**Kick-off: grape-picking robot for the vineyard trials**

Our university laboratory studies harvesting of table grapes under overhead trellises, where pickers are scarce. We need a self-driving field robot that picks bunch by bunch. We will build two a year, each for one research project. Researchers must be able to program every drive and sensor themselves.

**The work**
- Stalks are up to 15 mm thick, 1.2 to 1.65 m above the ground.
- They hang between the outer side of the wheels and 0.35 m beyond it. Neighbouring bunches are close, so the robot must come at them square to the row.
- It carries up to 3.8 kg of fruit at a time without touching the berries.
- Projects will swap picking tools, so the tool mount is ISO 9409-1-31.5-4-M5.

**The ground**
- Ready to drive, it is at most 1.5 m wide, 1.6 m long and 1.8 m high, and weighs no more than 350 kg for our trailer.
- It drives at 5 km/h and turns on the spot in loose soil at the row's end.
- It holds its working platform level across a 5° slope.
- It works 5 hours on a charge, in dust and light rain.

**People**
- Students walk beside it. It must be possible to stop it from each corner and by radio.
- With a flat battery it must still be possible to tow it out of the row.

**Money and making**
- Materials and bought parts should stay under US$60,000 a machine.
- Our own workshop builds it. It is a jobbing metal shop with two technicians, helped by local suppliers. Two machines a year can't pay for steel moulds or dies, and repairs must need only ordinary hand tools.

Please start with the reach and the stance on the slope. They will settle most of the rest.

---

**Where the arm must stand**

A stalk hangs vertically, so the tool has to arrive level, with its jaws closing in a horizontal plane. Four axes could do that, but the tools of later projects may have to come from any angle, so I take a six-axis arm. A gantry would be simpler to control, but it would have to overhang the row and still turn the tool.

I take 320 mm for the upper arm, 330 for the forearm, and 295 from the wrist to the stalk. The shoulder is 1217 mm up with the body raised, and 109 lower with the suspension right down. In that low stance a stalk at 1.65 m puts the wrist 505 above the shoulder. The arm then reaches √(650² − 505²) = 409 mm sideways, so the stalk is 25 + 409 + 295 = 729 from the first axis. The wishbones have then swung the tyres' outer sides out to 689 from the middle of the body, so an arm in the middle reaches only 40 mm beyond them. With the base 360 to the right it reaches 400 beyond.

A base fixed there makes the near bunches awkward. The elbow folds until the links enclose about 47°, so the wrist comes no nearer to the shoulder than 2 × 325 × sin 23.4° = 258 mm. With arm and tool both square to the row, a stalk at 1.2 m must then hang at least 0.24 m outside the wheels. Nearer ones would need the arm turned aside and the wrist bent back toward the row at every pick. A longer arm only adds torque. I put the arm on a cross slide with 380 mm of stroke, which covers both ends and brings the arm inboard for driving.

The slide has two size 15 rails and a 16 × 5 ball screw. Its 0.32 N·m servo gives 0.32 × 2π / 0.005 × 0.9 = 360 N at 250 mm/s. An arm of about 45 kg tilted by 6° asks 46 N.

**Wheels that also level**

Steered wheels need knuckles, rods and four more drives. Four geared hub motors, steered by the speed difference of the sides, need none of these, and the cost aim favours them. At 64 rpm a 500 mm tyre runs 6.0 km/h. The hardest turn is limited by slip. The heavier right wheels bear about 800 N each, so 800 × 0.8 × 0.25 = 160 N·m, against 170 peak and 120 continuous. Long turns in sticky soil will therefore heat the motors.

Each wheel hangs on two parallel wishbones, 233 mm between pivots and 180 apart. The damper stands on the lower one and hangs from a bell crank, which a linear actuator turns. Fixed dampers would leave the body at the angle of the slope. A tilting deck would need its own frame above the body. With the cranks, 100 mm of actuator stroke moves the wheel 125 mm. With one side down and the other up the track is 1134, so that corrects 6.3°.

The actuator works hardest when fully out, at 1.55 times the wheel load: 1240 N at rest against 1500, and 2480 N in a jolt of twice the load against 3000 self-locking. All four corners use the same pieces, turned half round on the left.

The one-sided axle is 30 mm thick with flats 24 apart. A welded S355 jaw and its cap grip it with two M10 at 30 kN each, so 60,000 / (18 × 25) = 133 MPa. The peak torque changes that by 126 MPa at the edges even if one flat takes it all, so at full preload torque alone can't open the joint. A thin hexagon nut with a tab washer holds the axle's shoulder against the jaw and shares the wheel's bending. Torque and bending together, at the lowest preload that tightening may leave, have still to be worked out before release.

**A body from one tube**

The frame is S235 square tube, 30 × 30 × 2, in every member. One section means one stock to buy and one kind of weld. A folded monocoque would be lighter, but needs large, accurate bends. Tubes are drilled after welding, through their panels. The panels are 1.5 mm galvanised steel, laser-cut flat. Those that come off for service are screwed and the others riveted on sealant.

The 28 kg battery sits in the left bay against the arm's weight, and the servo drive in the right. Computers, safety relay and levelling board share one shelf. With the right panel off and its leads unplugged, it slides out on that side after four thumb screws.

**The arm's joints**

A sealed industrial arm would be quicker, but our researchers need access to every drive. I build the links round bought strain wave reducers, all 100 to 1.

- Shoulder: fruit 3.8 × 9.81 × 0.945 = 35 N·m, tool 2 × 9.81 × 0.8 = 16, and links, estimated at 17 kg and 0.3 m out, 50. That makes about 100 against the reducer's 137. The motor gives 1.27 × 2 × 100 × 0.7 = 178.
- Elbow: about 43 N·m by the same sum, against 67.
- Forearm roll and wrist bend: 3.8 × 9.81 × 0.295 + 2 × 9.81 × 0.171 = 14 N·m, against 16. This is the tightest place in the arm, and the wrist's own housing, motor, reducer and flange aren't in the sum yet.
- Turret and tool roll carry little static load on a levelled body. They have 137 and 7.8 N·m.

Overturning by 100 N·m loads each guide block with about 100 / 0.114 / 2 = 440 N.

The shoulder, elbow and wrist motors lie across their links and drive by toothed belts, which keeps the joints narrow. A ball bearing on the other side of each joint makes it a fork. The turret and the forearm roll use hollow frameless motors, because the loom passes through them.

The links are hollow and curved, with bored seats. Milling them from block would waste most of the metal, and die casting is ruled out. They are sand-cast in A356 with 2 mm of machining stock and 1.2° of draft. The small wrist is milled. The covers are printed in nylon and need no mould.

**Holding a stalk and cutting it**

Suction or fingers would touch the berries. I clamp the stalk between rubber pads and cut above them. Two self-locking worm motors, each with a 4 to 1 gear stage, turn clamp and blade. At the stalk, 38 mm from the pivot, 11 N·m gives 290 N. The clamp opens 30°, which leaves 19.7 mm there. Two disc springs press the blade on its counter blade with 500 N, so it shears rather than folds the stalk.

**Leads, stopping and building**

Two cables feed the arm's base. The loom runs inside, through the hollow joints, and parts at plugs under the near covers. The tool's leads run outside in a conduit, with slack at elbow and wrist.

The frame is welded and coated first. Then come floor, walls, electrics and deck, the suspension with its wheels, slide and mast, the arm from its base outward, and the tool. A 4 mm pin sets the zero of four joints.

**Check against the brief**

- Stalks at 1.2 to 1.65 m, out to 0.35 m: met by geometry. On level ground the highest stalks are reached out to 0.47 m at half lift, and to 0.40 m in the lowest stance. Those uphill, with the body levelled on a 5° slope, settle the height of the arm's base. The wrist is then 516 above the shoulder, so a stalk can be 360 + 25 + √(650² − 516²) + 295 = 1075 mm from the middle of the body, against 686 + 350 = 1036 needed. With a base 30 mm lower it would be 1033, and the farthest would be missed.
- 3.8 kg: met on static torque at the shoulder, 100 of 137 N·m, and at the elbow, 43 of 67. Not shown at the wrist, where 14 of 16 leaves out its own parts. Before the design is released, their weight must be added, and the sum with acceleration held against the reducers' peak of 37. If either limit is passed, both size 17 reducers must grow.
- 15 mm stalks: they fit. Cutting force and untouched berries are to be tested.
- Size: met with the arm turned to the rear, at 1312 mm over the tyres, or 1378 with the body right down, 1400 long and 1.66 m high at full lift.
- 350 kg: estimated at 270, to be weighed.
- 5 km/h: met, 6.0. Turning on the spot: not shown, since 160 N·m against a peak of 170 leaves only 6% on an estimated load and grip. Torque and heating are to be tested in loose soil. If either is too high, the hubs need a lower gear, for which the 6.0 km/h leaves room.
- 5° slope: met by geometry, 6.3° at full stroke with the springs trimmed. How much of that the springs take up as the arm moves is to be tested.
- 5 hours: 48 × 60 = 2880 Wh against 450 × 5 = 2250. The 450 W is an estimate, so to be tested.
- Dust and rain: to be tested. The slide has seals and scrapers but no bellows, which would cost stroke and make cleaning harder. Whether the rails stay clean enough without them is open; if they don't, bellows must be added and the stroke checked again.
- Stops: met at all four corners and by radio. At the left rear the isolator alone would be too slow in a fright, since it is turned, not pushed, so a stop button like the other three sits above it.
- Towing: a buffer battery lifts the hub brakes while a button is held. To be tested.
- Tool mount: met for pilot, pin, screws and rim. The heads of the flange's own screws need a disc 50 mm across, on which tools that centre on the standard's rim of 40 wouldn't fit. The flange is therefore 14 mm long, with a rim of 40 in front of the heads. These lie on a circle of 39, so the eight holes through which they go in notch the rim. Each takes 17° of it, which leaves 360 − 8 × 17 = 224° to centre a tool.
- Open drives and sensors: met, since every drive takes its commands by CAN, and the sensors end on the drives' controllers, the levelling board or the two computers.
- Ordinary tools: missed. Covers, belts, dampers and shelf need only keys, spanners and a screwdriver, and riveted panels a drill and rivet pliers. A slotted lock nut on the wheel's axle would need its own socket, so the nut there is a hexagon, which a 41 mm ring spanner turns with the upright off its wishbones. But some bearings still need a press. Before release they must be drawn in with a threaded rod and washers, whose sizes have to be worked out and tried. The model doesn't have these yet.
- Two a year without steel moulds or dies: met, though the eight castings need patterns and core boxes.
- US$60,000: not costed. Bought parts, castings and materials must be priced before any are ordered. Hub motors, the single tube section, four like corners and the absence of steel moulds serve it.

design.py (build123d, millimetres) builds the pieces and their assembly, and ends with product, the parts list, where each made piece names the folder of its shop programs. Its other words: bodies: what moves as one, the first standing still; joins: how the copies of a body hold; joints: a tree, each at 0 in the pose drawn; stops: copies that meet at the end of a range; loops: pins that close a linkage; couples: gears, screws, belts and cables; rolls: how it runs on the floor; springs: their two ends; cables: drawn only; order: each copy with the way it comes from, and how far; show: about six seconds of the product at work; along: threaded on before the wire is fixed; yearly: how many are made in a year; spec: the ratings, loads, sizes and flows of such a product; drives: what moves each axis; tools: tool points with their payload. Part 1 of 7:

FILE: design.py
"""Vineyard harvesting rover: four hub-motor wheels on levelling wishbones, a cross slide, a six-axis arm and a clamp-and-cut tool.

x runs along the axles, y is the driving direction. The links of the arm are drawn in side view: X forward, Y up, Z toward the green cheeks.
"""

import math
from bisect import bisect
from collections import defaultdict, namedtuple
from contextlib import contextmanager
from functools import cache
from itertools import accumulate, combinations, product as pairs

from build123d import *


X, Y, Z = Vector(1, 0, 0), Vector(0, 1, 0), Vector(0, 0, 1)
SIDES = (1, -1)
CUT = Mode.SUBTRACT
PITCH = {2.5: 0.45, 3: 0.5, 4: 0.7, 5: 0.8, 6: 1.0, 8: 1.25, 10: 1.5, 25: 1.5}  # metric coarse threads, and that of a gland
CLEAR = {2.5: 2.9, 3: 3.4, 4: 4.5, 5: 5.5, 6: 6.6, 8: 9, 10: 11}  # their clearance holes
LEAD_IN, RING_PRESS, JOURNAL_PRESS = 0.5, 0.02, 0.01  # the chamfer on seats and spigots; a ball bearing's seat is N7 and its journal k5, each with a shoulder
DOWEL_PLAY, DOWEL_SLOT_PLAY, DOWEL_RUN = 0.03, 0.05, 0.5  # of two dowels that stand far apart, one enters a hole and one a slot

# Frame and body
TUBE, TUBE_WALL, TUBE_R = 30, 2, 3
SKIN = 1.5  # all panels
BODY_X, BODY_Y, FLOOR_Z, DECK_Z = 445, 245, 305.5, 732
SPINE_X, SPINE_Y, SPINE_TOP = 125, 590, 605  # outer faces of the spine's tubes
POST_X, POST_Y = BODY_X - SKIN - TUBE / 2, BODY_Y - SKIN - TUBE / 2  # from here on, the tubes' middles
LOW_Z, HIGH_Z = FLOOR_Z + SKIN + TUBE / 2, DECK_Z - SKIN - TUBE / 2
RAIL_X, RAIL_Z, NOSE_Y = SPINE_X - TUBE / 2, SPINE_TOP - TUBE / 2, SPINE_Y - TUBE / 2
BAY_X, BEARER_Y, BAY_SCREWS, KEY_WAY = (POST_X + RAIL_X) / 2, 90, (-80, 80), 13  # battery and servo drive are screwed from below
RIVET_HOLE, RIVET_NUT_HOLE, RIVET_NUT_LIP = 4.9, 9, 1.5
FLUSH_NUT_HOLE, FLUSH_NUT_HEAD, CLINCH_HOLE = 7, 9, 5.4  # threads for the sides, shelf, nose ends and vents, which come off for service
POST_RIVETS, SIDE_RIVETS, END_RIVETS, DECK_RIVETS = (-180, -45, 45, 180), (-140, 0, 140), (-330, -200, -50, 50, 200, 330), (-330, -130, 130, 330)
OUTRIGGER_RIVETS, SPINE_RIVETS, SPINE_NUTS, NOSE_RIVETS, CROSS_RIVETS = (-80, 80), (-540, -290, 290, 540), (-195, 195), (-60, 60), (-50, 50)
SIDE_SEAM_Z = 503
VENT_W, VENT_H, VENT_RISE, VENT_SCREWS, VENT_WINDOW = 146, 140, 14, (130, 124), (100, 102)
VENT_BROW = 14  # the round hood over the top slat
VENT_OPENING, FILTER_T = 112, 5
WALL_VENT, NOSE_VENT_Z, FAN, FAN_SCREWS = (275, 424), 434, 120, 105
CABLE_PORT, PORT_D = (209, 661), 70
PORT_LEADS = {"motors": (6, 0), "strokes": (4, -8), "sensors": (4, -16)}  # the leads through a port's skin: diameter and height
MOTOR_PORT, MOTOR_PORT_D = (385, 410), 25  # y and z in the nose's side
ROUTER_PORT_D = 20  # passes an RJ45 plug
HUB_LEAD, ROUTER_LEAD, MAST_LEAD, MAST_LEAD_X, DECK_LEAD, POWER_LEAD = 9, 8, 6, 3.5, 9, 18  # each gland and grommet closes on its own lead
HATCH, HATCH_W, HATCH_H, HATCH_SOCKETS = (62, 605), 120, 126, (-14, 14)  # from here on, y and z on the left side
BUTTONS = [(y, z) for y in (185, 145) for z in (601, 565)]
ROCKER, METERS, ISOLATOR = (169, 657), [(-52, 652), (-52, 605)], (-165, 556)
ROCKER_HOLE, METER_HOLE, DEVICE_HOLE = (22, 30), (45, 26), 22.3
ISOLATOR_W, ISOLATOR_SCREWS, ISOLATOR_BODY, ISOLATOR_POLES = 76, 62, (70, 50, 54), (-17, 17)
WALL_STOP, STOP_AERIAL = (385, 660), (0, 660)  # x and z on the front wall: round the corner from the buttons, and over the nose
SIDE_STOPS = [(170 * e, 660) for e in SIDES]  # y and z on the arm's side
REAR_STOP = (-170, 660)  # y and z on the left side, above the isolator; so each corner of the body has a stop button
ROUTER, ROUTER_AT, ROUTER_SCREWS = (240, 150, 35), (30, 687), [(-70, 680), (70, 680)]
AERIALS = [((-90, 672), (-348, 669)), ((150, 672), (408, 669)), ((-66, 790), (-354, 754)), ((123, 786), (378, 741))]  # hinge and tip, in x and z
DECK_GLANDS = {"power": (-236, 180), "signal": (-150, 180), "mast": (110, 180), "slide": (-290, 110), "tool": (-100, -180)}
NOSE_NOTCH = (102, 100)  # from x, and its length at the axle
NOSE_LAP, DECK_SEAL_D = 8, 15  # the noses' sides lap the rails, and a rubber ring fills the deck's hole round each rivet nut
DRAIN_D, DRAINS = 8, [*pairs((-84, 84), (-548, -252, 252, 548)), *pairs((0,), (-202, 202)), *pairs((-BAY_X, BAY_X), (-160, 0, 160))]

# Wheels and suspension: x outward, z up, y from the axle line
WHEEL_R, WHEEL_X, AXLE_Y, TYRE_W, LUGS = 250, 556, 450, 200, 18
RIM_R, RIM_SEAT_R, RIM_W, RIM_DISC, RIM_STUDS, WHEEL_PCD, WHEEL_PILOT = 128, 114, 180, 4, 164, 128, 90
PIVOT_X, PIVOT_Z, PIVOT_RISE, PIVOT_Y = 152, 325, 180, 115
WISHBONE, DROOP = 233, 31
WISH_D, WISH_WALL, TIE_D, TIE_AT, LEG_Y = 25, 2, 20, 75, 18
EYE_D, EYE_FLAT, BUSH_LIP, PIVOT_PLAY, CRANK_PLAY = 34, 11.5, 1, 1.2, 0.4  # the wishbones' end play takes up what welding and folding leave
Bush = namedtuple("Bush", "bore od flange length")  # flanged plain bushes; each runs on a sleeve that its bolt clamps
WISHBONE_BUSH, CRANK_BUSH = Bush(14, 16, 22, 12), Bush(12, 14, 20, 9)
LUG_T, EAR_R = 4, 16  # all bent brackets and lugs
BRACKET_W, BRACKET_H, UPRIGHT_W, UPRIGHT_DEPTH = 50, 36, 92, 24
AXLE_D, AXLE_FLATS, AXLE_SHOULDER, AXLE_NUT_W, AXLE_NUT_H, AXLE_WASHER_D, AXLE_WASHER_T = 30, 24, 42, 41, 7, 45, 1.25  # a thin hexagon nut and its tab washer
# The welded axle plate and its cap grip the axle's flats: two M10 at 30 kN press them with 135 MPa, and 170 N m adds or takes 125 at their edges, so they never open
AXLE_PLATE_W, AXLE_PLATE_H, AXLE_PLATE_T, AXLE_CAP_H, AXLE_GAP, AXLE_SCREWS = 70, 65, 25, 35, 1, (-24, 24)
CRANK_Y, CRANK_GAP, CRANK_T = 26, 22.2, 4
CRANK_PIVOT, CRANK_DAMPER, CRANK_ROD, CRANK_SPACERS = (135, 625), (240, 630), (230, 744), [(222, 708), (214, 660)]
ANCHOR, ANCHOR_GAP = (-152, 702), 20.4
DAMPER_FOOT, SEAT_FROM, SEAT_TO, SEAT_T = (142, 33), 112, 172, 6  # along the lower wishbone, and above it
SPRING_FROM, SPRING_FITTED, SPRING_FREE, SPRING_OD, SPRING_WIRE, SPRING_COILS = 58, 150, 176, 50, 7, 11  # 28 N/mm, 730 N at rest, and 17 short of solid at the damper's stop; the collar trims each corner
SENSOR_Y, SENSOR_EYE = -28, 10
ACTUATOR_SHUT, ACTUATOR_STROKE = 295, 100

# Cross slide and mast
BED, BED_Y, BED_FROM, BED_TO, BED_SCREWS = 40, 57, -390, 560, (-280, -70, 50, 170, 290, 350)
GUARD_W, GUARD_H, GUARD_ENDS, GUARD_LAP, SLOT_LIP = 20, 40, (-340, 545), 20, 4.5
GUIDE_L, GUIDE_W, GUIDE_H, GUIDE_PITCH, BLOCK_L, BLOCK_X, BLOCK_HOLES = 620, 15, 28, 60, 61.4, 65, 26  # size 15 profile rail
SCREW_Z, SCREW_LEAD, MOTOR_BLOCK_X, MOTOR_SINK, BLOCK_T, NUT_BRACKET_T, NUT_PCD = 757, 5, -208, 7, 15, 15, 38
BLOCK_ARM, BLOCK_GAP = 10, 45  # carriage and arm stay a finger's 25 from the screw's blocks (ISO 13854)
# The absolute encoder ends the stroke 5 short of the buffers. A runaway at 250 mm/s and 1080 N squeezes two of them 10.5, with 2.8 kN, of which the screw bears 2.0
BUFFER_D, BUFFER_L, BUFFER_Y, OVERTRAVEL = 25, 25, 91, 5
STOP_L, STOP_W, STOP_H, STOP_SCREWS = 50, 25, 30, (-13, 13)  # the stops on the beds and the buffers' brackets under the carriage
SCREW_COVER_W, SCREW_COVER_H, CROWN_W, CROWN_H, SCREW_COVER_SCREWS = 66, 8.5, 56, 8, (-18, 18)  # roofs screw and coupling, and leaves less than a finger's 12 to the beds
CARRIAGE_L, CARRIAGE_W, CARRIAGE_T, CARRIAGE_BEND, CARRIAGE_SKIRT, SLIDE_STROKE = 228, 264, 8, 12, 52, 380
SKIM, BASE_PLATE_T = 0.5, 3  # what the mill takes off the slide's seats; the plate that closes the arm's base
BED_TOP = DECK_Z + BED
MAST_X, MAST_Y, MAST_D, MAST_WALL, MAST_TOP, MAST_FOOT_T, MAST_HEAD, MAST_HEAD_T, MAST_SCREWS = 18, 200, 40, 3, 938, 6, 110, 8, (-33, 33)
LIDAR_SCREWS, CAMERA, CAMERA_Y, CAMERA_Z, CAMERA_SCREWS, BRACKET_SCREWS = 60, (175, 30, 32), MAST_Y + 105, MAST_TOP - 21, (-12, 12), [(-14, 44), (14, 44)]
LIDAR_PLUG_ANGLE, LIDAR_PLUG_Z, LIDAR_PLUG_R, LIDAR_PLUG_L = -60, 21, 45, 30

# Arm
ARM_X, BASE_Z = 360, BED_TOP + GUIDE_H + CARRIAGE_T - 2 * SKIM + BASE_PLATE_T
SHOULDER_X, SHOULDER_Z, UPPER_ARM, ELBOW_RISE, FOREARM, WRIST_FLANGE = 25, BASE_Z + 407, 320, 10, 330, 91
STOCK, DRAFT, PILOT = 2, 1.2, 1.5  # machining stock on castings, their draft, and the depth of the recesses that centre them
BASE_H, BASE_W, BASE_R, BASE_FOOT, BASE_FOOT_T, BASE_BOLTS, BASE_SEAT = 207, 208, 45, 224, 14, 196, 189
BASE_NECK, BASE_SHOULDER, BASE_RIBS, BREATHER_Z = 176, 201, {1: 30, -1: 72}, 152  # the widths of the front and the rear rib
BASE_DOWELS, BASE_PLATE_SCREWS = [(78 * s, 103 * s) for s in SIDES], [(-186, 40 * s) for s in SIDES]
A1_STOP_R, A1_STOP_D, A1_STOP_L, A1_BUFFER_D = 97, 10, 26, 16  # a pin in the front rib and one in the turret's lug meet at 172 degrees
A1_STOP_SEAT = 16  # so deep that a pin bends before its casting gives; the turret's goes right through the lug
BOX_X, BOX_W, BOX_H, BOX_WINDOW, BOX_SCREWS = -190, 146, 149, 96, 114
SHOULDER_HALF, SHOULDER_GAP, ELBOW_HALF, ELBOW_GAP, CHEEK_OUT, COVER_H, COVER_WALL = 63, 65, 60, 62, 90, 26, 2.5
ARM_SPLIT, PULLEY_Z, MOTOR_Z, WEB = 40, -92, -82, 10
WRIST_HALF, WRIST_GAP, FORE_OUT, FORE_COVER_H, FORE_MOTOR_Z, WRIST_SEAT = 35, 37, 56, 21, -50, 66
ELBOW_NOSE, NECK_X, NECK_D, FORE_SPLIT_X = 137, 140, 118, -174
# Side outlines: round corners (x, y, radius), anticlockwise; a negative radius is hollow
TURRET_CHEEK = [(-112, -181, 13), (32, -181, 13), (0, 0, 76), (200, -160, 324)]
TURRET_BODY = [(-109, -188, 12), (31, -188, 12), (36, -104, 11), (0, 0, -86), (-91, -64, 16), (-80, -125, 41)]
TURRET_COVER = [(-73, -164, 21), (12, -164, 21), (0, 0, 66), (150, -125, 246)]
ARM_BODY = [(0, 0, 82), (192, 110, -136), (34, 186, 20), (-94, 190, 18), (-40, 130, 74)]
ARM_FACE = [(0, 0, 80), (191, 110, -137), (34, 184, 18), (-76, 186, 16), (-20, 125, 73)]
ARM_CHEEK = [(-60, 138, 26), (22, 136, 26), (0, UPPER_ARM, 67), (214, 190, 302)]
ARM_COVER = [(x, y, r - 6) for x, y, r in ARM_CHEEK]
FORE_SIDE = [(-152, -32, 20), (0, 0, 46), (-152, 32, 20)]
FORE_COVER = [(x, y, r - 3) for x, y, r in FORE_SIDE]
FORE_ROOM = [(-168, -28, 12), (-96, -26, 14), (-76, 0, 14), (-96, 26, 14), (-168, 28, 12)]
FORK_ROOT, FORE_FLOOR = -55, WRIST_GAP + 8
FORE_FORK = [(-76, -60), (60, -60), (60, 60), (-76, 60), (-76, 46), (FORK_ROOT, 16), (FORK_ROOT, -16), (-76, -46)]
ELBOW_ROWS = [(-74, -68, 70, 3.6), (22, -66, 74, 3.7), (55, -60, 77, 3.3), (90, -53, 73, 2.6), (122, -50, 70, 2.0), (ELBOW_NOSE + 2 * STOCK, -50, 70, 2.0)]  # x, bottom, top, fullness
TURRET_BOLTS, TURRET_DOWELS, TURRET_COVER_SCREWS = [(-52, -172), (0, -172), (16, -104), (-68, -78)], [(-90, -177), (27, -150)], [(-70, -42), (40, -66), (-74, -172), (20, -170)]
ARM_BOLTS, ARM_DOWELS, ARM_COVER_SCREWS = [(-47, -49), (47, -49), (-69, 10), (41, 118), (40, 191), (-75, 194)], [(0, -69), (14, 196)], [(-70, 215), (30, 131), (-37, 358), (37, 358)]
FORE_BOLTS, FORE_DOWELS, FORE_COVER_SCREWS = [(x, y * s) for x, y in ((-156, 38), (-92, 36)) for s in SIDES], [(-124, -44), (-124, 44)], [(x, y * s) for x, y in ((-160, 22), (-56, 34)) for s in SIDES]
TURRET_WINDOW, ARM_WINDOW = (-12, -135), (8, 160)  # cable ways through the green cheeks
SADDLE_WAY, FORK_WAY = 84, 40  # a driver's ways to the screws of A1 and A4; a lid and a cap close them
ZERO_PIN, ZERO_HOLES = 4, {"A1": (-103, 24), "A2": (-26, -64), "A3": (56, 0), "A5": (0, 29)}  # a pin enters both links at the joint's zero; A4 has two notches
FORK_BLEND, CHEEK_TAB_ANGLE, ELBOW_PAD = 20, 140, (8, 16, 14)  # the pad on the elbow's crown: x, length, width
CONDUIT_D, CLIP_RISE, CLIP_SCREWS = 26, 18, (-21, 21)
TURRET_CLIP, ARM_CLIP, FORE_CLIP, BASE_CLIP = (-18, -78), (-2, 262), (-115, 49, 6), (28, 3 - BASE_W / 2, 70)
PORT_PLATE, PORT_SIGNAL, PORT_POWER, PORT_AIR = 134, (5, 28), (10, -21), [(-32, 12), (-32, -14)]

# Drives, all
Reducer = namedtuple("Reducer", "od flange pcd screws m body depth out out_d out_pcd out_screws out_m shaft tail tail_pcd tail_m bore back_pcd back_m back_pilot")
SIZE_32 = Reducer(147, 11, 132, 12, 5, 115, 32.5, 25, 97, 72, 12, 5, 54, 39.5, 45, 4, 36, 100, 4, 85)
SIZE_25 = Reducer(115, 9, 102, 12, 4, 90, 27.5, 21, 76, 57, 12, 4, 42, 33.5, 35.5, 3, 29, 0, 0, 0)
SIZE_17 = Reducer(80, 5, 72, 8, 3, 62, 10, 12, 50, 30, 6, 4, 29, 14, 24, 2.5, 19, 55.5, 2.5, 50)
SIZE_14 = Reducer(70, 5, 63, 8, 3, 55, 8, 11, 47, 39, 8, 3, 16, 5, 0, 0, 8, 46, 4, 0)
Servo = namedtuple("Servo", "square length pilot pcd m shaft reach tapped")
SERVO_400, SERVO_200 = Servo(60, 119, 50, 70, 5, 14, 30, True), Servo(60, 100, 50, 70, 5, 14, 30, True)
SERVO_100, SERVO_50 = Servo(40, 98, 30, 46, 4, 8, 22, True), Servo(40, 78, 30, 46, 4, 8, 14, False)
Cartridge = namedtuple("Cartridge", "reducer od stator stack winding gap rotor bearing brake brake_l brake_pcd m encoder_l bore guard press lead")
BIG = Cartridge(SIZE_32, 110, 85, 23, 34, 63, 51, (40, 52, 7), 88, 22, 76, 4, 12, 28, 25, 0.04, 5)
SMALL = Cartridge(SIZE_17, 61, 50, 14, 22, 35, 26, (20, 32, 7), 48, 16, 41, 2.5, 9, 15, 14, 0.03, 3.5)
REGISTER, WAVE_FITTED, WAVE_T = 2, 2, 0.4  # the recess that centres a brake; a rear bearing's outer ring slides in its cup, on a wave spring that takes up 0.5 either way
Stage = namedtuple("Stage", "pitch width teeth small large angle turn")  # HTD belts; the angle at which the motor lies from the joint, and its turn, by which a key passes the belt to all four screws
SHOULDER_BELT, ELBOW_BELT, WRIST_BELT = Stage(5, 9, 85, 20, 40, 247, 0), Stage(5, 9, 95, 20, 40, 259, -11), Stage(3, 6, 120, 40, 40, 180, 45)
SUPPORT, WRIST_SUPPORT, SCREW_BEARING = (60, 78, 10), (30, 42, 7), (12, 28, 8)  # bore, outside, width
SUPPORT_PLAY, SUPPORT_FLOAT = 0.02, 0.5  # a support bearing slides on a greased g6 spigot, short of its shoulder; the reducer alone holds the joint endwise

# The arm's harness. It parts under each near cover, and every plug passes the bores that its leads run through
LOOM_D = {BIG: 19, SMALL: 9.4}  # in the guard tubes
Coupler = namedtuple("Coupler", "d half clip")  # an in-line plug and socket: diameter, the length of each, and the width of its clip
LOOM_COUPLER, WRIST_COUPLER, CLIP_T = Coupler(22, 32, 12), Coupler(7, 16, 8), 2
TURRET_COUPLER, ARM_COUPLER, FORE_COUPLERS, LOOM_CLIP = (-6, -72), (2, 240), [(-68, 6.5 * s) for s in SIDES], (-62, 0)  # the last lies on the base's plate
SERVO_PLUGS, SERVO_PLUG_R, SERVO_PLUG_L = [(4 * s, 46) for s in SIDES], 19, 14  # on A5's motor: across it and behind its flange; from its axis; their length

# Tool: X forward from the flange, Z up
ISO_PCD, ISO_PILOT, ISO_RIM, ISO_RIM_L, FLANGE_D, TOOL_BACK, TOOL_SEAT = 31.5, 20, 40, 6, 50, 9, 5  # ISO 9409-1-31.5-4-M5
TOOL_DECK, TOOL_PLATE_T, TOOL_W, TOOL_TOP, TOOL_PIVOT, JAW_L, STALK_X = 26, 8, 96, 58, 166, 74, 204
MODULE, PINION_TEETH, SECTOR_TEETH, PINION_ANGLE, BACKLASH, SHIFT, TOOTH_ROOT = 2, 12, 48, 21, 0.3, 0.3, 0.6
CLAMP_OPEN, BLADE_OPEN, JAW_T, BLADE_T, BEVEL, BLADE_EDGE, SHIM, JAW_SPACER = 30, 40, 5, 3.8, 25, (24, -4), 0.5, 5.8
PIVOT_D, PIVOT_L, SPACER_D, THRUST_T, DISC_FREE, DISC_FITTED = 10, 25, 14, 2, 1.35, 1.1  # two disc springs press the blade on the counter blade with 500 N
JAW_STOP_R, JAW_STOP_D, PAD_X, PAD_L, PAD_W, PAD_PROUD = 30, 8, 46, 44, 5, 2
TOOL_L, TOOL_COVER_L, TOOL_FLOOR, TOOL_WALL, TOOL_SOCKET = 131, 144, -17, 3, (104, -67)
TOOL_SCREWS, JAW_SCREWS = [(x, 43 * s) for x in (24, 56) for s in SIDES], [(195, -16), (228, -13)]
TOOL_CAMERA, TOOL_CAMERA_TILT, TOOL_LEAD_X = (80, 0, -28), 25, 40  # it looks up past the body's bevelled chin, into the jaws
BRIDGE_X, BRIDGE_L, BRIDGE_W, BRIDGE_H, BRIDGE_FOOT, PINION_BUSH = 81, 40, 64, 20, 13, Bush(12, 14, 0, 6)
Worm = namedtuple("Worm", "length width height end can can_l shaft reach flat flat_l holes")
WORM = Worm(58, 40, 33, 18, 31.5, 52, 8, 15, 7, 12, (48, 30))  # a worm gear motor for each jaw

# Electrics, all: width, length, height, and the places (x, y) on the floor or the shelf
FLOOR_UNITS = {
    "Wheel controller": ((62, 170, 84), [(s * 42, e * 345) for e in SIDES for s in SIDES]),
    "Contactor": ((52, 60, 70), [(-50, -150), (-50, -60)]),
    "Fuse holder": ((34, 90, 36), [(-45, -500)]),
    "Converter fuse": ((22, 60, 30), [(30, -510)]),
    "Precharge resistor": ((28, 60, 16), [(-55, 15)]),
    "Precharge relay": ((26, 60, 40), [(-18, 12)]),
    "Release battery": ((64, 96, 60), [(45, 152)]),
    "Converter 24 V": ((70, 150, 44), [(45, -105)]),
    "Converter 12 V": ((64, 100, 36), [(45, 45)]),
    "Drive converter": ((70, 150, 44), [(-52, 130)]),
    "Busbar block": ((60, 70, 30), [(0, 505)]),
}
SHELF_UNITS = {
    "Computer": ((110, 110, 66), [(-65, -125), (65, -125)]),
    "Safety relay": ((68, 100, 60), [(-80, 125)]),
    "Radio stop receiver": ((50, 80, 30), [(-70, 0)]),
    "Inertial unit": ((36, 44, 24), [(70, -35)]),
    "Tool driver": ((40, 56, 24), [(70, 30)]),
}
SHELF_W, SHELF_L, SHELF_PORT = 260, 420, 70
BOARD_AT, BOARD_L, BOARD_W, BOARD_T, BOARD_RISE, BOARD_HOLES = (25, 125), 130, 100, 1.6, 10, list(pairs((-60, 0, 60), (-45, 45)))
BOARD_PLUGS = {"supply": (-57, -12), "bus": (58, -26), "motors": [(x, 41) for x in (-39, -13, 13, 39)], "sensors": [(x, -42) for x in (-47.5, -22.5, 10, 35)], "strokes": [(x, -42) for x in (-35, -10, 22.5, 47.5)]}
BATTERY, SERVO_DRIVE = (212, 390, 225), (212, 330, 190)


# ---------------------------------------------------------------- Drawing helpers


def at(origin=(0, 0, 0), z=Z, x=None):
    """The place at origin whose axes point along z and x."""
    return Location(Plane(origin=origin, z_dir=z, x_dir=x if x is not None else X if abs(Vector(z).X) < 0.9 else Y))


def polar(r, degrees, centre=(0, 0)):
    return centre[0] + r * math.cos(math.radians(degrees)), centre[1] + r * math.sin(math.radians(degrees))


def circle_of(pcd, count, first=0, centre=(0, 0)):
    return [polar(pcd / 2, first + 360 * k / count, centre) for k in range(count)]


def square_of(w, h=None, centre=(0, 0)):
    return [(centre[0] + i * w / 2, centre[1] + j * (h or w) / 2) for i, j in ((-1, -1), (1, -1), (1, 1), (-1, 1))]


def on(spots, z):
    return [(x, y, z) for x, y in spots]


def corners(w, h, r, centre=(0, 0)):
    """A rectangle with round corners, as an outline."""
    return [(x, y, r) for x, y in square_of(w - 2 * r, h - 2 * r, centre)]


def outline(spots, inset=0.0, z=0.0):
    """The face inside round corners (x, y, radius) that are joined by their tangents."""
    spots, edges = [(Vector(x, y, z), r - inset) for x, y, r in spots], []
    normals = []
    for (a, ra), (b, rb) in zip(spots, spots[1:] + spots[:1]):
        normals.append(math.atan2((b - a).Y, (b - a).X) - math.acos((ra - rb) / (b - a).length))
    for k, (centre, r) in enumerate(spots):
        before, after = normals[k - 1], normals[k]
        sweep = (after - before) % math.tau if r > 0 else -((before - after) % math.tau)
        rim = lambda angle, c=centre, r=r: c + Vector(math.cos(angle), math.sin(angle)) * r
        edges.append(Edge.make_three_point_arc(rim(before), rim(before + sweep / 2), rim(after)))
        edges.append(Edge.make_line(rim(after), rim(after, *spots[(k + 1) % len(spots)])))
    return Face(Wire(edges))


def slab(spots, z0, z1, edge=0, inset=0.0, draft=DRAFT, top=None):
    """An outline raised from z0 to z1 with draft, or lofted to a second outline, with its far edge rounded."""
    lean = 0 if top else abs(z1 - z0) * math.tan(math.radians(draft))
    if lean or top:
        solid = Solid.make_loft([outline(spots, inset, z0).outer_wire(), outline(top or spots, inset + lean, z1).outer_wire()], ruled=True)
    else:
        solid = Solid.extrude(outline(spots, inset, z0), (0, 0, z1 - z0))
    return solid.fillet(edge, solid.faces().sort_by(Axis.Z)[-1 if z1 > z0 else 0].edges()) if edge else solid


def peg(d, z0, z1, centre=(0, 0), draft=2):
    """A round boss, d across at z1 and wider by its draft at z0."""
    foot = d / 2 + abs(z1 - z0) * math.tan(math.radians(draft))
    plane = Plane((*centre, z0), x_dir=X, z_dir=Z if z1 > z0 else -Z)
    return Solid.make_cone(foot, d / 2, abs(z1 - z0), plane) if draft else Solid.make_cylinder(d / 2, abs(z1 - z0), plane)


def spun(points, place=Location()):
    """The solid that a section of (radius, z) sweeps about Z."""
    return Solid.revolve(Face(Wire.make_polygon([(r, 0, z) for r, z in points])), 360, Axis.Z).moved(place)


def block(x0, x1, y0, y1, z0, z1, r=0, mode=Mode.ADD):
    """In the open BuildPart: a box, with its edges along Z rounded."""
    (x0, x1), (y0, y1), (z0, z1) = sorted((x0, x1)), sorted((y0, y1)), sorted((z0, z1))
    box = Solid.make_box(x1 - x0, y1 - y0, z1 - z0, Plane((x0, y0, z0)))
    add(box.fillet(r, box.edges().filter_by(Axis.Z)) if r else box, mode=mode)


def discs(d, z0, z1, spots=((0, 0),), mode=Mode.ADD):
    """In the open BuildPart: cylinders along Z."""
    add([peg(d, z0, z1, spot, 0) for spot in spots], mode=mode)


def rod(d, a, b, mode=Mode.ADD):
    """In the open BuildPart: a cylinder from a to b."""
    way = Vector(b) - Vector(a)
    add(Solid.make_cylinder(d / 2, way.length, Plane(a, z_dir=way)), mode=mode)


def stepped(steps, way):
    """One side of a turned section from (diameter, from, to), with a lead-in on each outer corner; way is 1 outside and -1 in a bore."""
    points = []
    for k, (d, z0, z1) in enumerate(steps):
        for z, along, other in ((z0, 1, k - 1), (z1, -1, k + 1)):
            rise = way * (d - steps[other][0]) / 2 if 0 <= other < len(steps) else LEAD_IN * 2
            corner = [(d / 2 - way * LEAD_IN, z), (d / 2, z + along * LEAD_IN)] if rise > LEAD_IN * 1.5 and z1 - z0 > 2 * LEAD_IN else [(d / 2, z)]
            points += corner[::along]
    return points


def turned(outside, inside):
    """In the open BuildPart: a turned piece from its steps."""
    add(spun(stepped(outside, 1) + stepped(inside, -1)[::-1]))


# A cut of a machine tool. way points toward the spindle, and the spots lie on the face where it begins.
Cut = namedtuple("Cut", "kind way spots d depth more", defaults=(0, 0, None))


def faced(way, level):
    return Cut("face", way, [tuple(way * level * sum(way))])


def drilled(way, spots, d, depth, countersink=None):
    return Cut("drill", way, spots, d, depth, countersink)


def tapped(way, spots, m, depth):
    return Cut("tap", way, spots, m, depth)


def reamed(way, spots, d, depth):
    return Cut("ream", way, spots, d, depth)


def sunk(way, spots, d, depth):
    """A counterbore or spot face."""
    return Cut("sink", way, spots, d, depth)


def bored(way, spot, d, depth, cored=0):
    return Cut("bore", way, [spot], d, depth, cored)


def seat(way, spot, d, depth, cored=0):
    """A bore that centres something: finished, with a lead-in."""
    return Cut("seat", way, [spot], d, depth, cored)


def spigot(way, spot, d, depth, out_to, fits=False):
    """Clears the ring between d and out_to."""
    return Cut("spigot" if fits else "collar", way, [spot], d, depth, out_to)


def slotted(way, spots, d, depth, run):
    """Slots that reach run to each side of their spots."""
    return Cut("slot", way, spots, d, depth, Vector(run))


def hole_and_slot(way, spots, d, depth):
    """The seats of two dowels: a reamed hole, and a slot that points at it and takes up the scatter of their distance."""
    first, second = map(Vector, spots)
    return [reamed(way, spots[:1], d + DOWEL_PLAY, depth), slotted(way, spots[1:], d + DOWEL_SLOT_PLAY, depth, (first - second).normalized() * DOWEL_RUN)]


def pocket(way, spot, w, h, r, depth):
    return Cut("pocket", way, [spot], r, depth, (w, h))


def removed(cut):
    """The solids that a cut takes away."""
    r, deep, tip = cut.d / 2, -cut.depth, math.tan(math.radians(20))
    if cut.kind == "face":
        shape = Solid.make_box(1200, 1200, 40, Plane((-600, -600, 0)))
    elif cut.kind == "pocket":
        shape = slab(corners(*cut.more, cut.d), deep, STOCK + 1, draft=0)
    elif cut.kind == "slot":
        u, v, _ = Plane(at(z=cut.way)).to_local_coords(cut.more)
        shape = slab([(-u, -v, r), (u, v, r)], deep, STOCK + 1, draft=0)
    elif cut.kind in ("collar", "spigot"):
        edge = [(r, -LEAD_IN), (r - LEAD_IN, 0), (r - LEAD_IN, STOCK + 1)] if cut.kind == "spigot" else [(r, STOCK + 1)]
        shape = spun([(r, deep), *edge, (cut.more / 2, STOCK + 1), (cut.more / 2, deep)])
    elif cut.kind == "seat":
        shape = spun([(0, deep), (r, deep), (r, -LEAD_IN), (r + LEAD_IN, 0), (0, 0)])
    elif cut.kind in ("bore", "sink"):
        shape = peg(cut.d, deep, STOCK + 1, draft=0)
    elif cut.kind == "drill":
        mouth = [(r, r - cut.more / 2), (cut.more / 2, 0)] if cut.more else [(r, 0)]
        shape = spun([(0, deep - r * tip), (r, deep), *mouth, (0, 0)])
    else:
        core, past = (r - PITCH[cut.d] / 2, 3 * PITCH[cut.d]) if cut.kind == "tap" else (r - 0.1, 1.5)
        shape = spun([(0, deep - past - core * tip), (core, deep - past), (core, deep), (r, deep), (r, 0), (0, 0)])
    return [shape.moved(at(spot, cut.way)) for spot in cut.spots]


def machine(cuts):
    """In the open BuildPart: makes the cuts, the holes last."""
    holes = [cut for cut in cuts if cut.kind in ("drill", "tap", "ream")]
    for cut in cuts:
        if cut not in holes:
            add(removed(cut), mode=CUT)
    if holes:
        add([solid for cut in holes for solid in removed(cut)], mode=CUT)


def plate(w, h, t=SKIN, r=0, centre=(0, 0)):
    block(centre[0] - w / 2, centre[0] + w / 2, centre[1] - h / 2, centre[1] + h / 2, 0, t, r)


def pierce(d, spots, t=20):
    discs(d, -1, t, spots, CUT)


def window(w, h, centre, r=2, t=20):
    block(centre[0] - w / 2, centre[0] + w / 2, centre[1] - h / 2, centre[1] + h / 2, -1, t, r, CUT)


def channel(length, width, height, t, r, sides=SIDES):
    """In the open BuildPart: sheet along X that lies on XY, folded up at its sides with the inner radius r."""
    for inset, radius, mode in ((0, r + t, Mode.ADD), (t, r, CUT)):
        low, high = (-width / 2 + inset * (-1 in sides), width / 2 - inset * (1 in sides))
        box = Solid.make_box(length, high - low, height + 2 * radius, Plane((-length / 2, low, inset)))
        folds = [e for e in box.edges().filter_by(Axis.X).group_by(Axis.Z)[0] if math.copysign(1, e.center().Y) in sides]
        add(box.fillet(radius, folds), mode=mode)
    block(-length, length, -width, width, height, height + 4 * (r + t), mode=CUT)


def section(x, y0, y1, half, n, slope):
    """The outline across X at x: y0 to y1 high, half wide to each side. n: 2 an ellipse, 4 full. Both halves lean in by slope, the draft."""
    y, reach, edges = (y0 + y1) / 2, (y1 - y0) / 2, []
    for high in (half, -half):
        lean = min(slope * half, 0.6 * reach)
        turns = [k * math.pi / 400 for k in range(401)]
        rise = [abs(math.sin(t)) ** (2 / n) if 0 < k < 400 else 0 for k, t in enumerate(turns)]
        fine = [Vector(x, y + (reach - lean * r) * math.copysign(abs(math.cos(t)) ** (2 / n), math.cos(t)), high * r) for t, r in zip(turns, rise)]
        run = [0, *accumulate((b - a).length for a, b in zip(fine, fine[1:]))]
        spots = [(bisect(run, s := run[-1] * k / 12) - 1, s) for k in range(1, 12)]
        points = [fine[0], *(fine[i] + (fine[i + 1] - fine[i]) * ((s - run[i]) / (run[i + 1] - run[i])) for i, s in spots), fine[-1]]
        ways = [Vector(0, -lean, way * high).normalized() * (run[-1] / 12) for way in (1, -1)]
        edges.append(Edge.make_spline(points, ways, parameters=list(range(13)), scale=False))
    return Wire(edges)


def evenly(rows, count=22):
    """Rows at even steps, on curves that pass through the given ones and never overshoot them."""
    steps = [math.hypot(b[0] - a[0], max(abs(v - u) for u, v in zip(a[1:4], b[1:4]))) for a, b in zip(rows, rows[1:])]
    rates = [[(v - u) / h for u, v in zip(a, b)] for a, b, h in zip(rows, rows[1:], steps)]
    slopes = [rates[0], *([2 * p * q / (p + q) if p * q > 0 else 0 for p, q in zip(a, b)] for a, b in zip(rates, rates[1:])), rates[-1]]
    out = []
    for i in range(count):
        s, k = i * sum(steps) / (count - 1), 0
        while k < len(steps) - 1 and s > steps[k]:
            s, k = s - steps[k], k + 1
        t, h = s / steps[k], steps[k]
        out.append([(1 + 2 * t) * (1 - t) ** 2 * a + t * (1 - t) ** 2 * h * p + t * t * (3 - 2 * t) * b + t * t * (t - 1) * h * q for a, b, p, q in zip(rows[k], rows[k + 1], slopes[k], slopes[k + 1])])
    return out


def sculpted(rows, half, barrel, wall=0):
    """A smooth solid along X through rows (x, bottom, top, fullness); its first end closes as a barrel about Z. With wall: the room inside."""
    rows = [(x + wall * (k == 0), y0 + wall, y1 - wall, half - wall, n) for k, (x, y0, y1, n) in enumerate(rows)]
    x, y0, y1, half, n = rows[0]
    y, depth = (y0 + y1) / 2, barrel - wall
    end = [(x + depth * (1 - math.sqrt(1 - f * f)), y + (y0 - y) * f, y + (y1 - y) * f, half * (1 - (1 - f) ** 3), n) for f in (0.12, 0.2, 0.3, 0.4, 0.5, 0.6, 0.7, 0.8, 0.87, 0.93, 0.97, 0.99, 1)]
    rows = evenly(end + rows[1:])
    near = [(rows[max(k - 1, 0)], rows[min(k + 1, len(rows) - 1)]) for k in range(len(rows))]
    steep = [min(math.hypot(1, max(abs(b[1] - a[1]), abs(b[2] - a[2])) / (b[0] - a[0])), 4) for a, b in near]
    return Solid.make_loft([section(*row, math.tan(math.radians(1.5)) * s) for row, s in zip(rows, steep)])


def belt_centres(stage):
    """The distance between a belt's pulleys."""
    r1, r2, c = stage.large * stage.pitch / math.tau, stage.small * stage.pitch / math.tau, 100
    for _ in range(20):
        a = math.asin((r1 - r2) / c)
        c = (stage.pitch * stage.teeth - r1 * (math.pi + 2 * a) - r2 * (math.pi - 2 * a)) / (2 * math.cos(a))
    return c


def motor_spot(stage, joint=(0, 0)):
    return polar(belt_centres(stage), stage.angle, joint)


def prism(points, z0, z1, place=Location()):
    """A polygon raised from z0 to z1."""
    return Solid.extrude(Face(Wire.make_polygon(on(points, z0))), (0, 0, z1 - z0)).moved(place)


def hexagon(flats, z0, z1):
    return prism(circle_of(flats / math.cos(math.pi / 6), 6), z0, z1)


def sleeve(outside, inside, z0, z1):
    """In the open BuildPart: a plain ring."""
    add(spun([(inside / 2, z0), (outside / 2, z0), (outside / 2, z1), (inside / 2, z1)]))


def toward(a, b):
    """The distance from a to b, and its direction in degrees."""
    return math.dist(a, b), math.degrees(math.atan2(b[1] - a[1], b[0] - a[0]))


# ---------------------------------------------------------------- Frame: square tubes along Z, about their middles. Their holes are drilled after welding, through the panels

Tube = namedtuple("Tube", "length cuts")
POST_Z, SPINE_Z, STUB_Z = (LOW_Z + HIGH_Z) / 2, (LOW_Z + RAIL_Z) / 2, (RAIL_Z + HIGH_Z) / 2
SPINE_POSTS = (POST_Y, AXLE_Y - PIVOT_Y, NOSE_Y)  # at the wall, and behind both pivots
MAST_BEAM_Y = (BED_Y + POST_Y) / 2


def wall_holes(way, along, d=RIVET_HOLE, countersink=None):
    return drilled(way, [tuple(way * TUBE / 2 + Z * z) for z in along], d, TUBE_WALL + 1, countersink)


def nut_holes(way, along):
    return wall_holes(way, along, FLUSH_NUT_HOLE, FLUSH_NUT_HEAD)


CORNER_POST = Tube(HIGH_Z - LOW_Z + TUBE, [nut_holes(X, POST_RIVETS), wall_holes(Y, POST_RIVETS)])
SIDE_RAIL = Tube(2 * POST_Y - TUBE, [nut_holes(X, SIDE_RIVETS), wall_holes(Y, SIDE_RIVETS)])
END_RAIL = Tube(2 * POST_X - TUBE, [wall_holes(X, END_RIVETS), wall_holes(Y, DECK_RIVETS)])
OUTRIGGER = Tube(POST_X - RAIL_X - TUBE, [wall_holes(X, OUTRIGGER_RIVETS), wall_holes(Y, OUTRIGGER_RIVETS)])
BEARER = Tube(OUTRIGGER.length, [wall_holes(Y, BAY_SCREWS, CLEAR[6]), wall_holes(-Y, BAY_SCREWS, KEY_WAY)])
SPINE_RAIL = Tube(2 * (SPINE_Y - SKIN), [wall_holes(Y, SPINE_RIVETS), nut_holes(Y, SPINE_NUTS)])
SPINE_POST = Tube(RAIL_Z - LOW_Z - TUBE, [wall_holes(X, NOSE_RIVETS), wall_holes(Y, NOSE_RIVETS)])
SPINE_CROSS = Tube(2 * RAIL_X - TUBE, [wall_holes(X, CROSS_RIVETS), wall_holes(Y, CROSS_RIVETS)])
NOSE_POST = Tube(SPINE_POST.length, [wall_holes(X, NOSE_RIVETS), nut_holes(Y, NOSE_RIVETS)])
NOSE_CROSS = Tube(SPINE_CROSS.length, [nut_holes(X, CROSS_RIVETS), wall_holes(Y, CROSS_RIVETS)])
DECK_POST = Tube(HIGH_Z - RAIL_Z - TUBE, [wall_holes(X, [0])])
DECK_BEAM = Tube(END_RAIL.length, [wall_holes(Y, BED_SCREWS, RIVET_NUT_HOLE)])
MAST_BEAM = Tube(POST_Y - BED_Y - TUBE, [wall_holes(Y, [MAST_Y - MAST_BEAM_Y], RIVET_NUT_HOLE)])


def square_tube(tube):
    with BuildPart() as part:
        with BuildSketch():
            RectangleRounded(TUBE, TUBE, TUBE_R)
            RectangleRounded(TUBE - 2 * TUBE_WALL, TUBE - 2 * TUBE_WALL, TUBE_R - TUBE_WALL, mode=CUT)
        extrude(amount=tube.length / 2, both=True)
        machine(tube.cuts)
    return part.part


@cache
def make_corner_post():
    return square_tube(CORNER_POST)


@cache
def make_side_rail():
    return square_tube(SIDE_RAIL)


@cache
def make_end_rail():
    return square_tube(END_RAIL)


@cache
def make_outrigger():
    return square_tube(OUTRIGGER)


@cache
def make_bearer():
    return square_tube(BEARER)


@cache
def make_spine_rail():
    return square_tube(SPINE_RAIL)


@cache
def make_spine_post():
    return square_tube(SPINE_POST)


@cache
def make_spine_cross():
    return square_tube(SPINE_CROSS)


@cache
def make_nose_post():
    return square_tube(NOSE_POST)


@cache
def make_nose_cross():
    return square_tube(NOSE_CROSS)


@cache
def make_deck_post():
    return square_tube(DECK_POST)


@cache
def make_deck_beam():
    return square_tube(DECK_BEAM)


@cache
def make_mast_beam():
    return square_tube(MAST_BEAM)


# ---------------------------------------------------------------- Panels, drawn in the rover's own two coordinates. The riveted ones are bedded on polyurethane sealant; the floor drains

PANEL_LOW, PANEL_HIGH = FLOOR_Z + SKIN, DECK_Z - SKIN
FLOOR_HOLES = [*pairs((-POST_X, POST_X), SIDE_RIVETS), *pairs([s * BAY_X + x for s in SIDES for x in OUTRIGGER_RIVETS], (-POST_Y, POST_Y)), *pairs((-RAIL_X, RAIL_X), SPINE_RIVETS), *pairs(CROSS_RIVETS, (-NOSE_Y, NOSE_Y))]
DECK_HOLES = [*pairs((-POST_X, POST_X), SIDE_RIVETS), *pairs(DECK_RIVETS, (-POST_Y, POST_Y))]
DECK_NUTS = [*pairs(BED_SCREWS, (-BED_Y, BED_Y)), *[(MAST_X + x, MAST_Y) for x in MAST_SCREWS]]
SIDE_HOLES = [*pairs((-POST_Y, POST_Y), [POST_Z + z for z in POST_RIVETS]), *pairs(SIDE_RIVETS, (LOW_Z, HIGH_Z))]
END_HOLES = [*[(POST_X, POST_Z + z) for z in POST_RIVETS], *[(x, HIGH_Z) for x in END_RIVETS if x > SPINE_X], *[(BAY_X + x, LOW_Z) for x in OUTRIGGER_RIVETS], *[(RAIL_X, SPINE_Z + z) for z in NOSE_RIVETS], (RAIL_X, STUB_Z)]
CENTRE_HOLES = list(pairs(CROSS_RIVETS, (RAIL_Z, HIGH_Z)))
NOSE_SIDE_HOLES = list(pairs(SPINE_POSTS, [SPINE_Z + z for z in NOSE_RIVETS]))
NOSE_TOP_HOLES = [*pairs((-RAIL_X, RAIL_X), [y for y in SPINE_RIVETS if y > BODY_Y]), *pairs(CROSS_RIVETS, [NOSE_Y])]
NOSE_END_HOLES = [*pairs((-RAIL_X, RAIL_X), [SPINE_Z + z for z in NOSE_RIVETS]), *pairs(CROSS_RIVETS, (LOW_Z, RAIL_Z))]
BOARD_SCREWS = [(BOARD_AT[0] + x, BOARD_AT[1] + y) for x, y in BOARD_HOLES]
SPINE_SCREWS = list(pairs((-RAIL_X, RAIL_X), SPINE_NUTS))
HATCH_SCREWS, BAY_HOLES = square_of(HATCH_W - 14, HATCH_H - 14), list(pairs(BAY_SCREWS, (-BEARER_Y, BEARER_Y)))
KEY_WAYS = [(s * BAY_X + x, y) for s in SIDES for x, y in BAY_HOLES]
GLAND_D = {name: {"tool": 40, "power": 32, "mast": 25}.get(name, 20) for name in DECK_GLANDS}


def unit_screws(size):
    """The two threads under a bought electric unit."""
    return [(0, s * round(size[1] / 3)) for s in SIDES]


def under(units):
    return [(x + dx, y + dy) for size, spots in units.values() for x, y in spots for dx, dy in unit_screws(size)]


def shifted(spots, centre):
    return [(x + centre[0], y + centre[1]) for x, y in spots]


@cache
def make_floor():
    with BuildPart() as part:
        plate(2 * BODY_X, 2 * BODY_Y, r=3)
        plate(2 * SPINE_X, 2 * SPINE_Y, r=3)
        pierce(RIVET_HOLE, FLOOR_HOLES)
        pierce(CLEAR[5] + 0.5, SPINE_SCREWS)
        pierce(DRAIN_D, DRAINS)
        pierce(CLEAR[4], under(FLOOR_UNITS))
        pierce(KEY_WAY, KEY_WAYS)
    return part.part


@cache
def make_deck():
    with BuildPart() as part:
        plate(2 * BODY_X, 2 * BODY_Y, r=3)
        pierce(RIVET_HOLE, DECK_HOLES)
        pierce(DECK_SEAL_D, DECK_NUTS)  # clear of the rivet nuts' heads
        for name, spot in DECK_GLANDS.items():
            pierce(GLAND_D[name] + 0.3, [spot])
    return part.part


def side_panel(low, high):
    block(-BODY_Y, BODY_Y, low, high, 0, SKIN, 1)
    pierce(CLEAR[5] + 0.5, [(y, z) for y, z in SIDE_HOLES if low < z < high])


@cache
def make_control_panel():
    with BuildPart() as part:
        side_panel(SIDE_SEAM_Z + 0.25, PANEL_HIGH)
        pierce(DEVICE_HOLE, [*BUTTONS, ISOLATOR, REAR_STOP])
        pierce(CLEAR[4], square_of(ISOLATOR_SCREWS, centre=ISOLATOR))
        window(*ROCKER_HOLE, ROCKER, 0)
        for spot in METERS:
            window(*METER_HOLE, spot, 0)
        window(HATCH_W - 28, HATCH_H - 28, HATCH, 5)
        pierce(CLINCH_HOLE, shifted(HATCH_SCREWS, HATCH))
    return part.part


@cache
def make_lower_panel():
    with BuildPart() as part:
        side_panel(PANEL_LOW, SIDE_SEAM_Z - 0.25)
    return part.part


@cache
def make_right_panel():
    with BuildPart() as part:
        side_panel(PANEL_LOW, PANEL_HIGH)
        pierce(DEVICE_HOLE, SIDE_STOPS)
    return part.part


@cache
def make_end_panel():
    inner, notch = SPINE_X - TUBE + 1, TUBE / 2 + 5
    with BuildPart() as part:
        block(inner, BODY_X - SKIN, PANEL_LOW, PANEL_HIGH, 0, SKIN, 1)
        for z in (LOW_Z, RAIL_Z):  # the spine's rails pass here
            window(2 * notch, 2 * notch, (RAIL_X, z))
        pierce(RIVET_HOLE, END_HOLES)
        pierce(VENT_OPENING, [WALL_VENT])
        pierce(5.2, square_of(FAN_SCREWS, centre=WALL_VENT))
        pierce(CLINCH_HOLE, square_of(*VENT_SCREWS, WALL_VENT))
        pierce(PORT_D, [CABLE_PORT])
    return part.part


@cache
def make_stop_panel():
    """The front wall on the operator's side."""
    with BuildPart() as part:
        add(make_end_panel())
        pierce(DEVICE_HOLE, [WALL_STOP])
    return part.part


def centre_panel():
    half = SPINE_X - TUBE - 0.5
    block(-half, half, SPINE_TOP - TUBE + 0.5, PANEL_HIGH, 0, SKIN, 1)
    for s in SIDES:  # the laps of the nose's sides pass here
        window(2 * SKIN, 2 * NOSE_LAP + 1, (s * half, SPINE_TOP - TUBE), 0)
    pierce(RIVET_HOLE, CENTRE_HOLES)


@cache
def make_front_panel():
    with BuildPart() as part:
        centre_panel()
        pierce(12.3, [STOP_AERIAL])
    return part.part


@cache
def make_router_panel():
    with BuildPart() as part:
        centre_panel()
        pierce(CLEAR[4], ROUTER_SCREWS)
        pierce(ROUTER_PORT_D, [(0, ROUTER_AT[1])])
    return part.part


@cache
def make_nose_side():
    low, high, clear = LOW_Z + TUBE / 2, RAIL_Z - TUBE / 2, TUBE / 2 + 0.5
    with BuildPart() as part:
        block(POST_Y - TUBE / 2, SPINE_Y - SKIN, low + 4, high - 0.5, 0, SKIN, 3)
        for y0, y1, edge in ((POST_Y, NOSE_Y, low - NOSE_LAP), (POST_Y, AXLE_Y, high + NOSE_LAP), (AXLE_Y, NOSE_Y, high + NOSE_LAP)):  # between the cross tubes
            block(y0 + clear, y1 - clear, SPINE_Z, edge, 0, SKIN, 1)
        pierce(RIVET_HOLE, NOSE_SIDE_HOLES)
        pierce(MOTOR_PORT_D, [MOTOR_PORT])
    return part.part


@cache
def make_nose_top():
    with BuildPart() as part:
        block(-SPINE_X, SPINE_X, BODY_Y + 0.5, SPINE_Y + SKIN, 0, SKIN, 1)
        for s in SIDES:  # the stands of the cranks and actuators rise here
            window(2 * (SPINE_X - NOSE_NOTCH[0]), NOSE_NOTCH[1], (s * SPINE_X, AXLE_Y))
        pierce(RIVET_HOLE, NOSE_TOP_HOLES)
    return part.part


@cache
def make_nose_end():
    """Comes off for the wheel controllers and the fuses."""
    with BuildPart() as part:
        block(-SPINE_X, SPINE_X, FLOOR_Z, SPINE_TOP - 0.5, 0, SKIN, 1)
        pierce(CLEAR[5] + 0.5, NOSE_END_HOLES)
        pierce(VENT_OPENING, [(0, NOSE_VENT_Z)])
        pierce(CLINCH_HOLE, square_of(*VENT_SCREWS, (0, NOSE_VENT_Z)))
    return part.part

@cache
def make_shelf():
    """Held by four thumb screws; unplugged, it comes out through the right side with all that it carries."""
    with BuildPart() as part:
        plate(SHELF_W, SHELF_L, r=6)
        pierce(CLEAR[5] + 0.5, SPINE_SCREWS)
        pierce(CLEAR[4], under(SHELF_UNITS))
        pierce(CLEAR[3], BOARD_SCREWS)
        pierce(SHELF_PORT, [(0, 0)])
    return part.part


@cache
def make_hatch():
    with BuildPart() as part:
        plate(HATCH_W, HATCH_H, 3, 3)
        pierce(CLEAR[4], HATCH_SCREWS)
        for socket, z in zip((CHARGE_SOCKET, HATCH_SOCKET), HATCH_SOCKETS):
            pierce(socket.d + 0.2, [(0, z)])
    return part.part


def vent(slats):
    """In the open BuildPart: a louvre on XY, with Y up. Its slats shed the rain outward."""
    flange, (w, h) = 3, VENT_WINDOW
    plate(VENT_W, VENT_H, flange, 5)
    add(slab(corners(w + 20, h + 20, 5), flange, VENT_RISE, top=corners(w + 6, h + 6, 3)))
    rod(VENT_BROW, (-w / 2 - 4, h / 2 + 2, flange + 5), (w / 2 + 4, h / 2 + 2, flange + 5))
    window(w, h, (0, 0))
    pitch = h / slats
    for k in range(slats):
        y = pitch * k - h / 2
        for s in SIDES:  # the slats run on down the sides as ribs
            add(prism([(s * (w / 2 + x), z) for x, z in ((11, flange), (8.5, flange), (1.5, VENT_RISE), (4, VENT_RISE))], -y - pitch + 1.5, -y - 4, at(z=-Y)), mode=CUT)
        add(prism([(y - 0.5, VENT_RISE - 0.3), (y + 3, VENT_RISE - 0.3), (y + pitch - 1, FILTER_T), (y + pitch - 4.5, FILTER_T)], -w / 2 - 1, w / 2 + 1, at(z=X)))
    discs(11, -1, 4.2, square_of(FAN_SCREWS), CUT)  # room for the heads of a fan's screws
    pierce(CLEAR[4], square_of(*VENT_SCREWS))


@cache
def make_wall_vent():
    with BuildPart() as part:
        vent(10)
    return part.part


@cache
def make_nose_vent():
    with BuildPart() as part:
        vent(7)
    return part.part


@cache
def make_filter_mat():
    with BuildPart() as part:
        plate(*VENT_WINDOW, FILTER_T, 12)
    return part.part


# ---------------------------------------------------------------- Suspension. A wishbone has its inner pivot at the origin, X outward along it, Y along its pivots

PIVOT_OUT = PIVOT_X - SPINE_X
OUTER_PIVOT = polar(WISHBONE, -DROOP, (PIVOT_X, PIVOT_Z))
UPRIGHT_X, UPRIGHT_Z = OUTER_PIVOT[0] + UPRIGHT_DEPTH, OUTER_PIVOT[1] + PIVOT_RISE / 2
AXLE_X = UPRIGHT_X + AXLE_PLATE_T
HUB_FACE = WHEEL_X + RIM_DISC - AXLE_X
SLEEVE_L = BRACKET_W - 2 * LUG_T  # one sleeve fills a pivot bracket, and two fill the upright
INNER_EYE, OUTER_EYE, CRANK_BOSS = (width - 2 * BUSH_LIP for width in (SLEEVE_L - PIVOT_PLAY, 2 * SLEEVE_L - PIVOT_PLAY, CRANK_GAP - CRANK_PLAY))
LEG_L, LEG_ANGLE = toward((EYE_FLAT, LEG_Y), (WISHBONE - EYE_FLAT, PIVOT_Y))
HOOP_STRAIGHT = WISHBONE - 2 * EYE_FLAT - PIVOT_Y - WISH_D / 2
FOOT = polar(DAMPER_FOOT[1], 90 - DROOP, polar(DAMPER_FOOT[0], -DROOP, (PIVOT_X, PIVOT_Z)))
DAMPER_L, DAMPER_ANGLE = toward(FOOT, CRANK_DAMPER)
ACTUATOR_L, ACTUATOR_ANGLE = toward(ANCHOR, CRANK_ROD)
DAMPER_TRAVEL, DAMPER_TOP, DAMPER_D = (-20, 35), 140, 34  # 85 at the wheel, with the spring still pressed at full droop
PIN_10, PIN_8, JIG_PLAY, CRANK_BOSS_D, VENT_D = 10.2, 8.2, 0.1, 24, 3
SENSOR_SPACER = CRANK_Y - CRANK_GAP / 2 - CRANK_T - SENSOR_Y - SENSOR_EYE / 2 - 0.1


def leg_y(x):
    """Where a leg of the lower wishbone lies at x."""
    return PIVOT_Y - (x - EYE_FLAT) * math.tan(math.radians(LEG_ANGLE))


@cache
def bracket_blank():
    with BuildPart() as part:
        channel(BRACKET_H, BRACKET_W, PIVOT_OUT + BRACKET_H / 2, LUG_T, LUG_T)
        add(slab([(0, -BRACKET_H, BRACKET_H / 2), (0, PIVOT_OUT, BRACKET_H / 2)], -BRACKET_W, BRACKET_W, draft=0).moved(at(z=-Y)), mode=Mode.INTERSECT)
    return part.part


BRACKET_CUTS = [drilled(Y, [(0, BRACKET_W / 2, PIVOT_OUT)], PIN_10, BRACKET_W + 1)]


@cache
def make_pivot_bracket():
    with BuildPart() as part:
        add(bracket_blank())
        machine(BRACKET_CUTS)
    return part.part


def eye_cuts(length):
    return [faced(X, EYE_FLAT), reamed(Z, [(0, 0, length / 2)], WISHBONE_BUSH.od, length + 1)]


@cache
def make_inner_eye():
    with BuildPart() as part:
        turned([(EYE_D, -INNER_EYE / 2, INNER_EYE / 2)], [(WISHBONE_BUSH.od, -INNER_EYE / 2, INNER_EYE / 2)])
        machine(eye_cuts(INNER_EYE)[:1])
    return part.part


@cache
def make_outer_eye():
    with BuildPart() as part:
        turned([(EYE_D, -OUTER_EYE / 2, OUTER_EYE / 2)], [(WISHBONE_BUSH.od, -OUTER_EYE / 2, OUTER_EYE / 2)])
        machine(eye_cuts(OUTER_EYE)[:1])
    return part.part


LEG_CUTS = [drilled(X, [(WISH_D / 2, 0, LEG_L / 2)], VENT_D, WISH_WALL + 1)]  # vents the weldment


@cache
def make_wishbone_leg():
    with BuildPart() as part:
        sleeve(WISH_D, WISH_D - 2 * WISH_WALL, -WISH_D, LEG_L + WISH_D)
        normal = Vector(math.sin(math.radians(LEG_ANGLE)), 0, math.cos(math.radians(LEG_ANGLE)))
        split(bisect_by=Plane((0, 0, 0), z_dir=normal), keep=Keep.TOP)
        split(bisect_by=Plane((0, 0, LEG_L), z_dir=normal), keep=Keep.BOTTOM)
        machine(LEG_CUTS)
    return part.part


TIE_HALF = leg_y(TIE_AT)
TIE_WAYS = [Vector(-math.cos(math.radians(LEG_ANGLE)), 0, s * math.sin(math.radians(LEG_ANGLE))) for s in SIDES]
TIE_CUTS = [*[drilled(way, [tuple(Z * s * TIE_HALF + way * WISH_D)], WISH_D, 2 * WISH_D) for way, s in zip(TIE_WAYS, SIDES)], drilled(X, [(TIE_D / 2, 0, 0)], VENT_D, WISH_WALL + 1)]


@cache
def make_wishbone_tie():
    with BuildPart() as part:
        sleeve(TIE_D, TIE_D - 2 * WISH_WALL, -TIE_HALF, TIE_HALF)
        machine(TIE_CUTS)  # both ends are coped to the legs
    return part.part


@cache
def make_damper_seat():
    with BuildPart() as part:
        with BuildSketch() as sketch:
            Polygon(*[(x, s * (leg_y(x) + 4)) for x, s in ((SEAT_FROM, 1), (SEAT_FROM, -1), (SEAT_TO, -1), (SEAT_TO, 1))], align=None)
            fillet(sketch.vertices(), 2)
        extrude(amount=SEAT_T)
    return part.part


@cache
def make_damper_lug():
    foot = WISH_D / 2 + SEAT_T
    with BuildPart() as part:
        add(slab([(SEAT_FROM + 4, foot + 1, 1), (SEAT_TO - 4, foot + 1, 1), (*DAMPER_FOOT, EAR_R - 2)], 0, LUG_T, draft=0))
        pierce(PIN_10 + JIG_PLAY, [DAMPER_FOOT])
    return part.part


HOOP_CUTS = [drilled(-Z, [(EYE_FLAT + 30, -PIVOT_Y, -WISH_D / 2)], VENT_D, WISH_WALL + 1)]  # vents the weldment


@cache
def make_wishbone_hoop():
    bend = EYE_FLAT + HOOP_STRAIGHT
    with BuildPart() as part:
        with BuildLine() as path:
            Line((EYE_FLAT, -PIVOT_Y), (bend, -PIVOT_Y))
            ThreePointArc((bend, -PIVOT_Y), (bend + PIVOT_Y, 0), (bend, PIVOT_Y))
            Line((bend, PIVOT_Y), (EYE_FLAT, PIVOT_Y))
        with BuildSketch(Plane((EYE_FLAT, -PIVOT_Y, 0), z_dir=X)):
            Circle(WISH_D / 2)
            Circle(WISH_D / 2 - WISH_WALL, mode=CUT)
        sweep(path=path.line)
        machine(HOOP_CUTS)
    return part.part


@cache
def upright_blank():
    length = PIVOT_RISE + 2 * EAR_R
    with BuildPart() as part:
        channel(length, UPRIGHT_W, UPRIGHT_DEPTH + EAR_R, LUG_T, LUG_T)
        add(slab(corners(length, 2 * (UPRIGHT_DEPTH + EAR_R), EAR_R), -UPRIGHT_W, UPRIGHT_W, draft=0).moved(at(z=-Y)), mode=Mode.INTERSECT)
        pierce(AXLE_D + 1, [(WHEEL_R - UPRIGHT_Z, 0)], 2 * LUG_T)
    return part.part
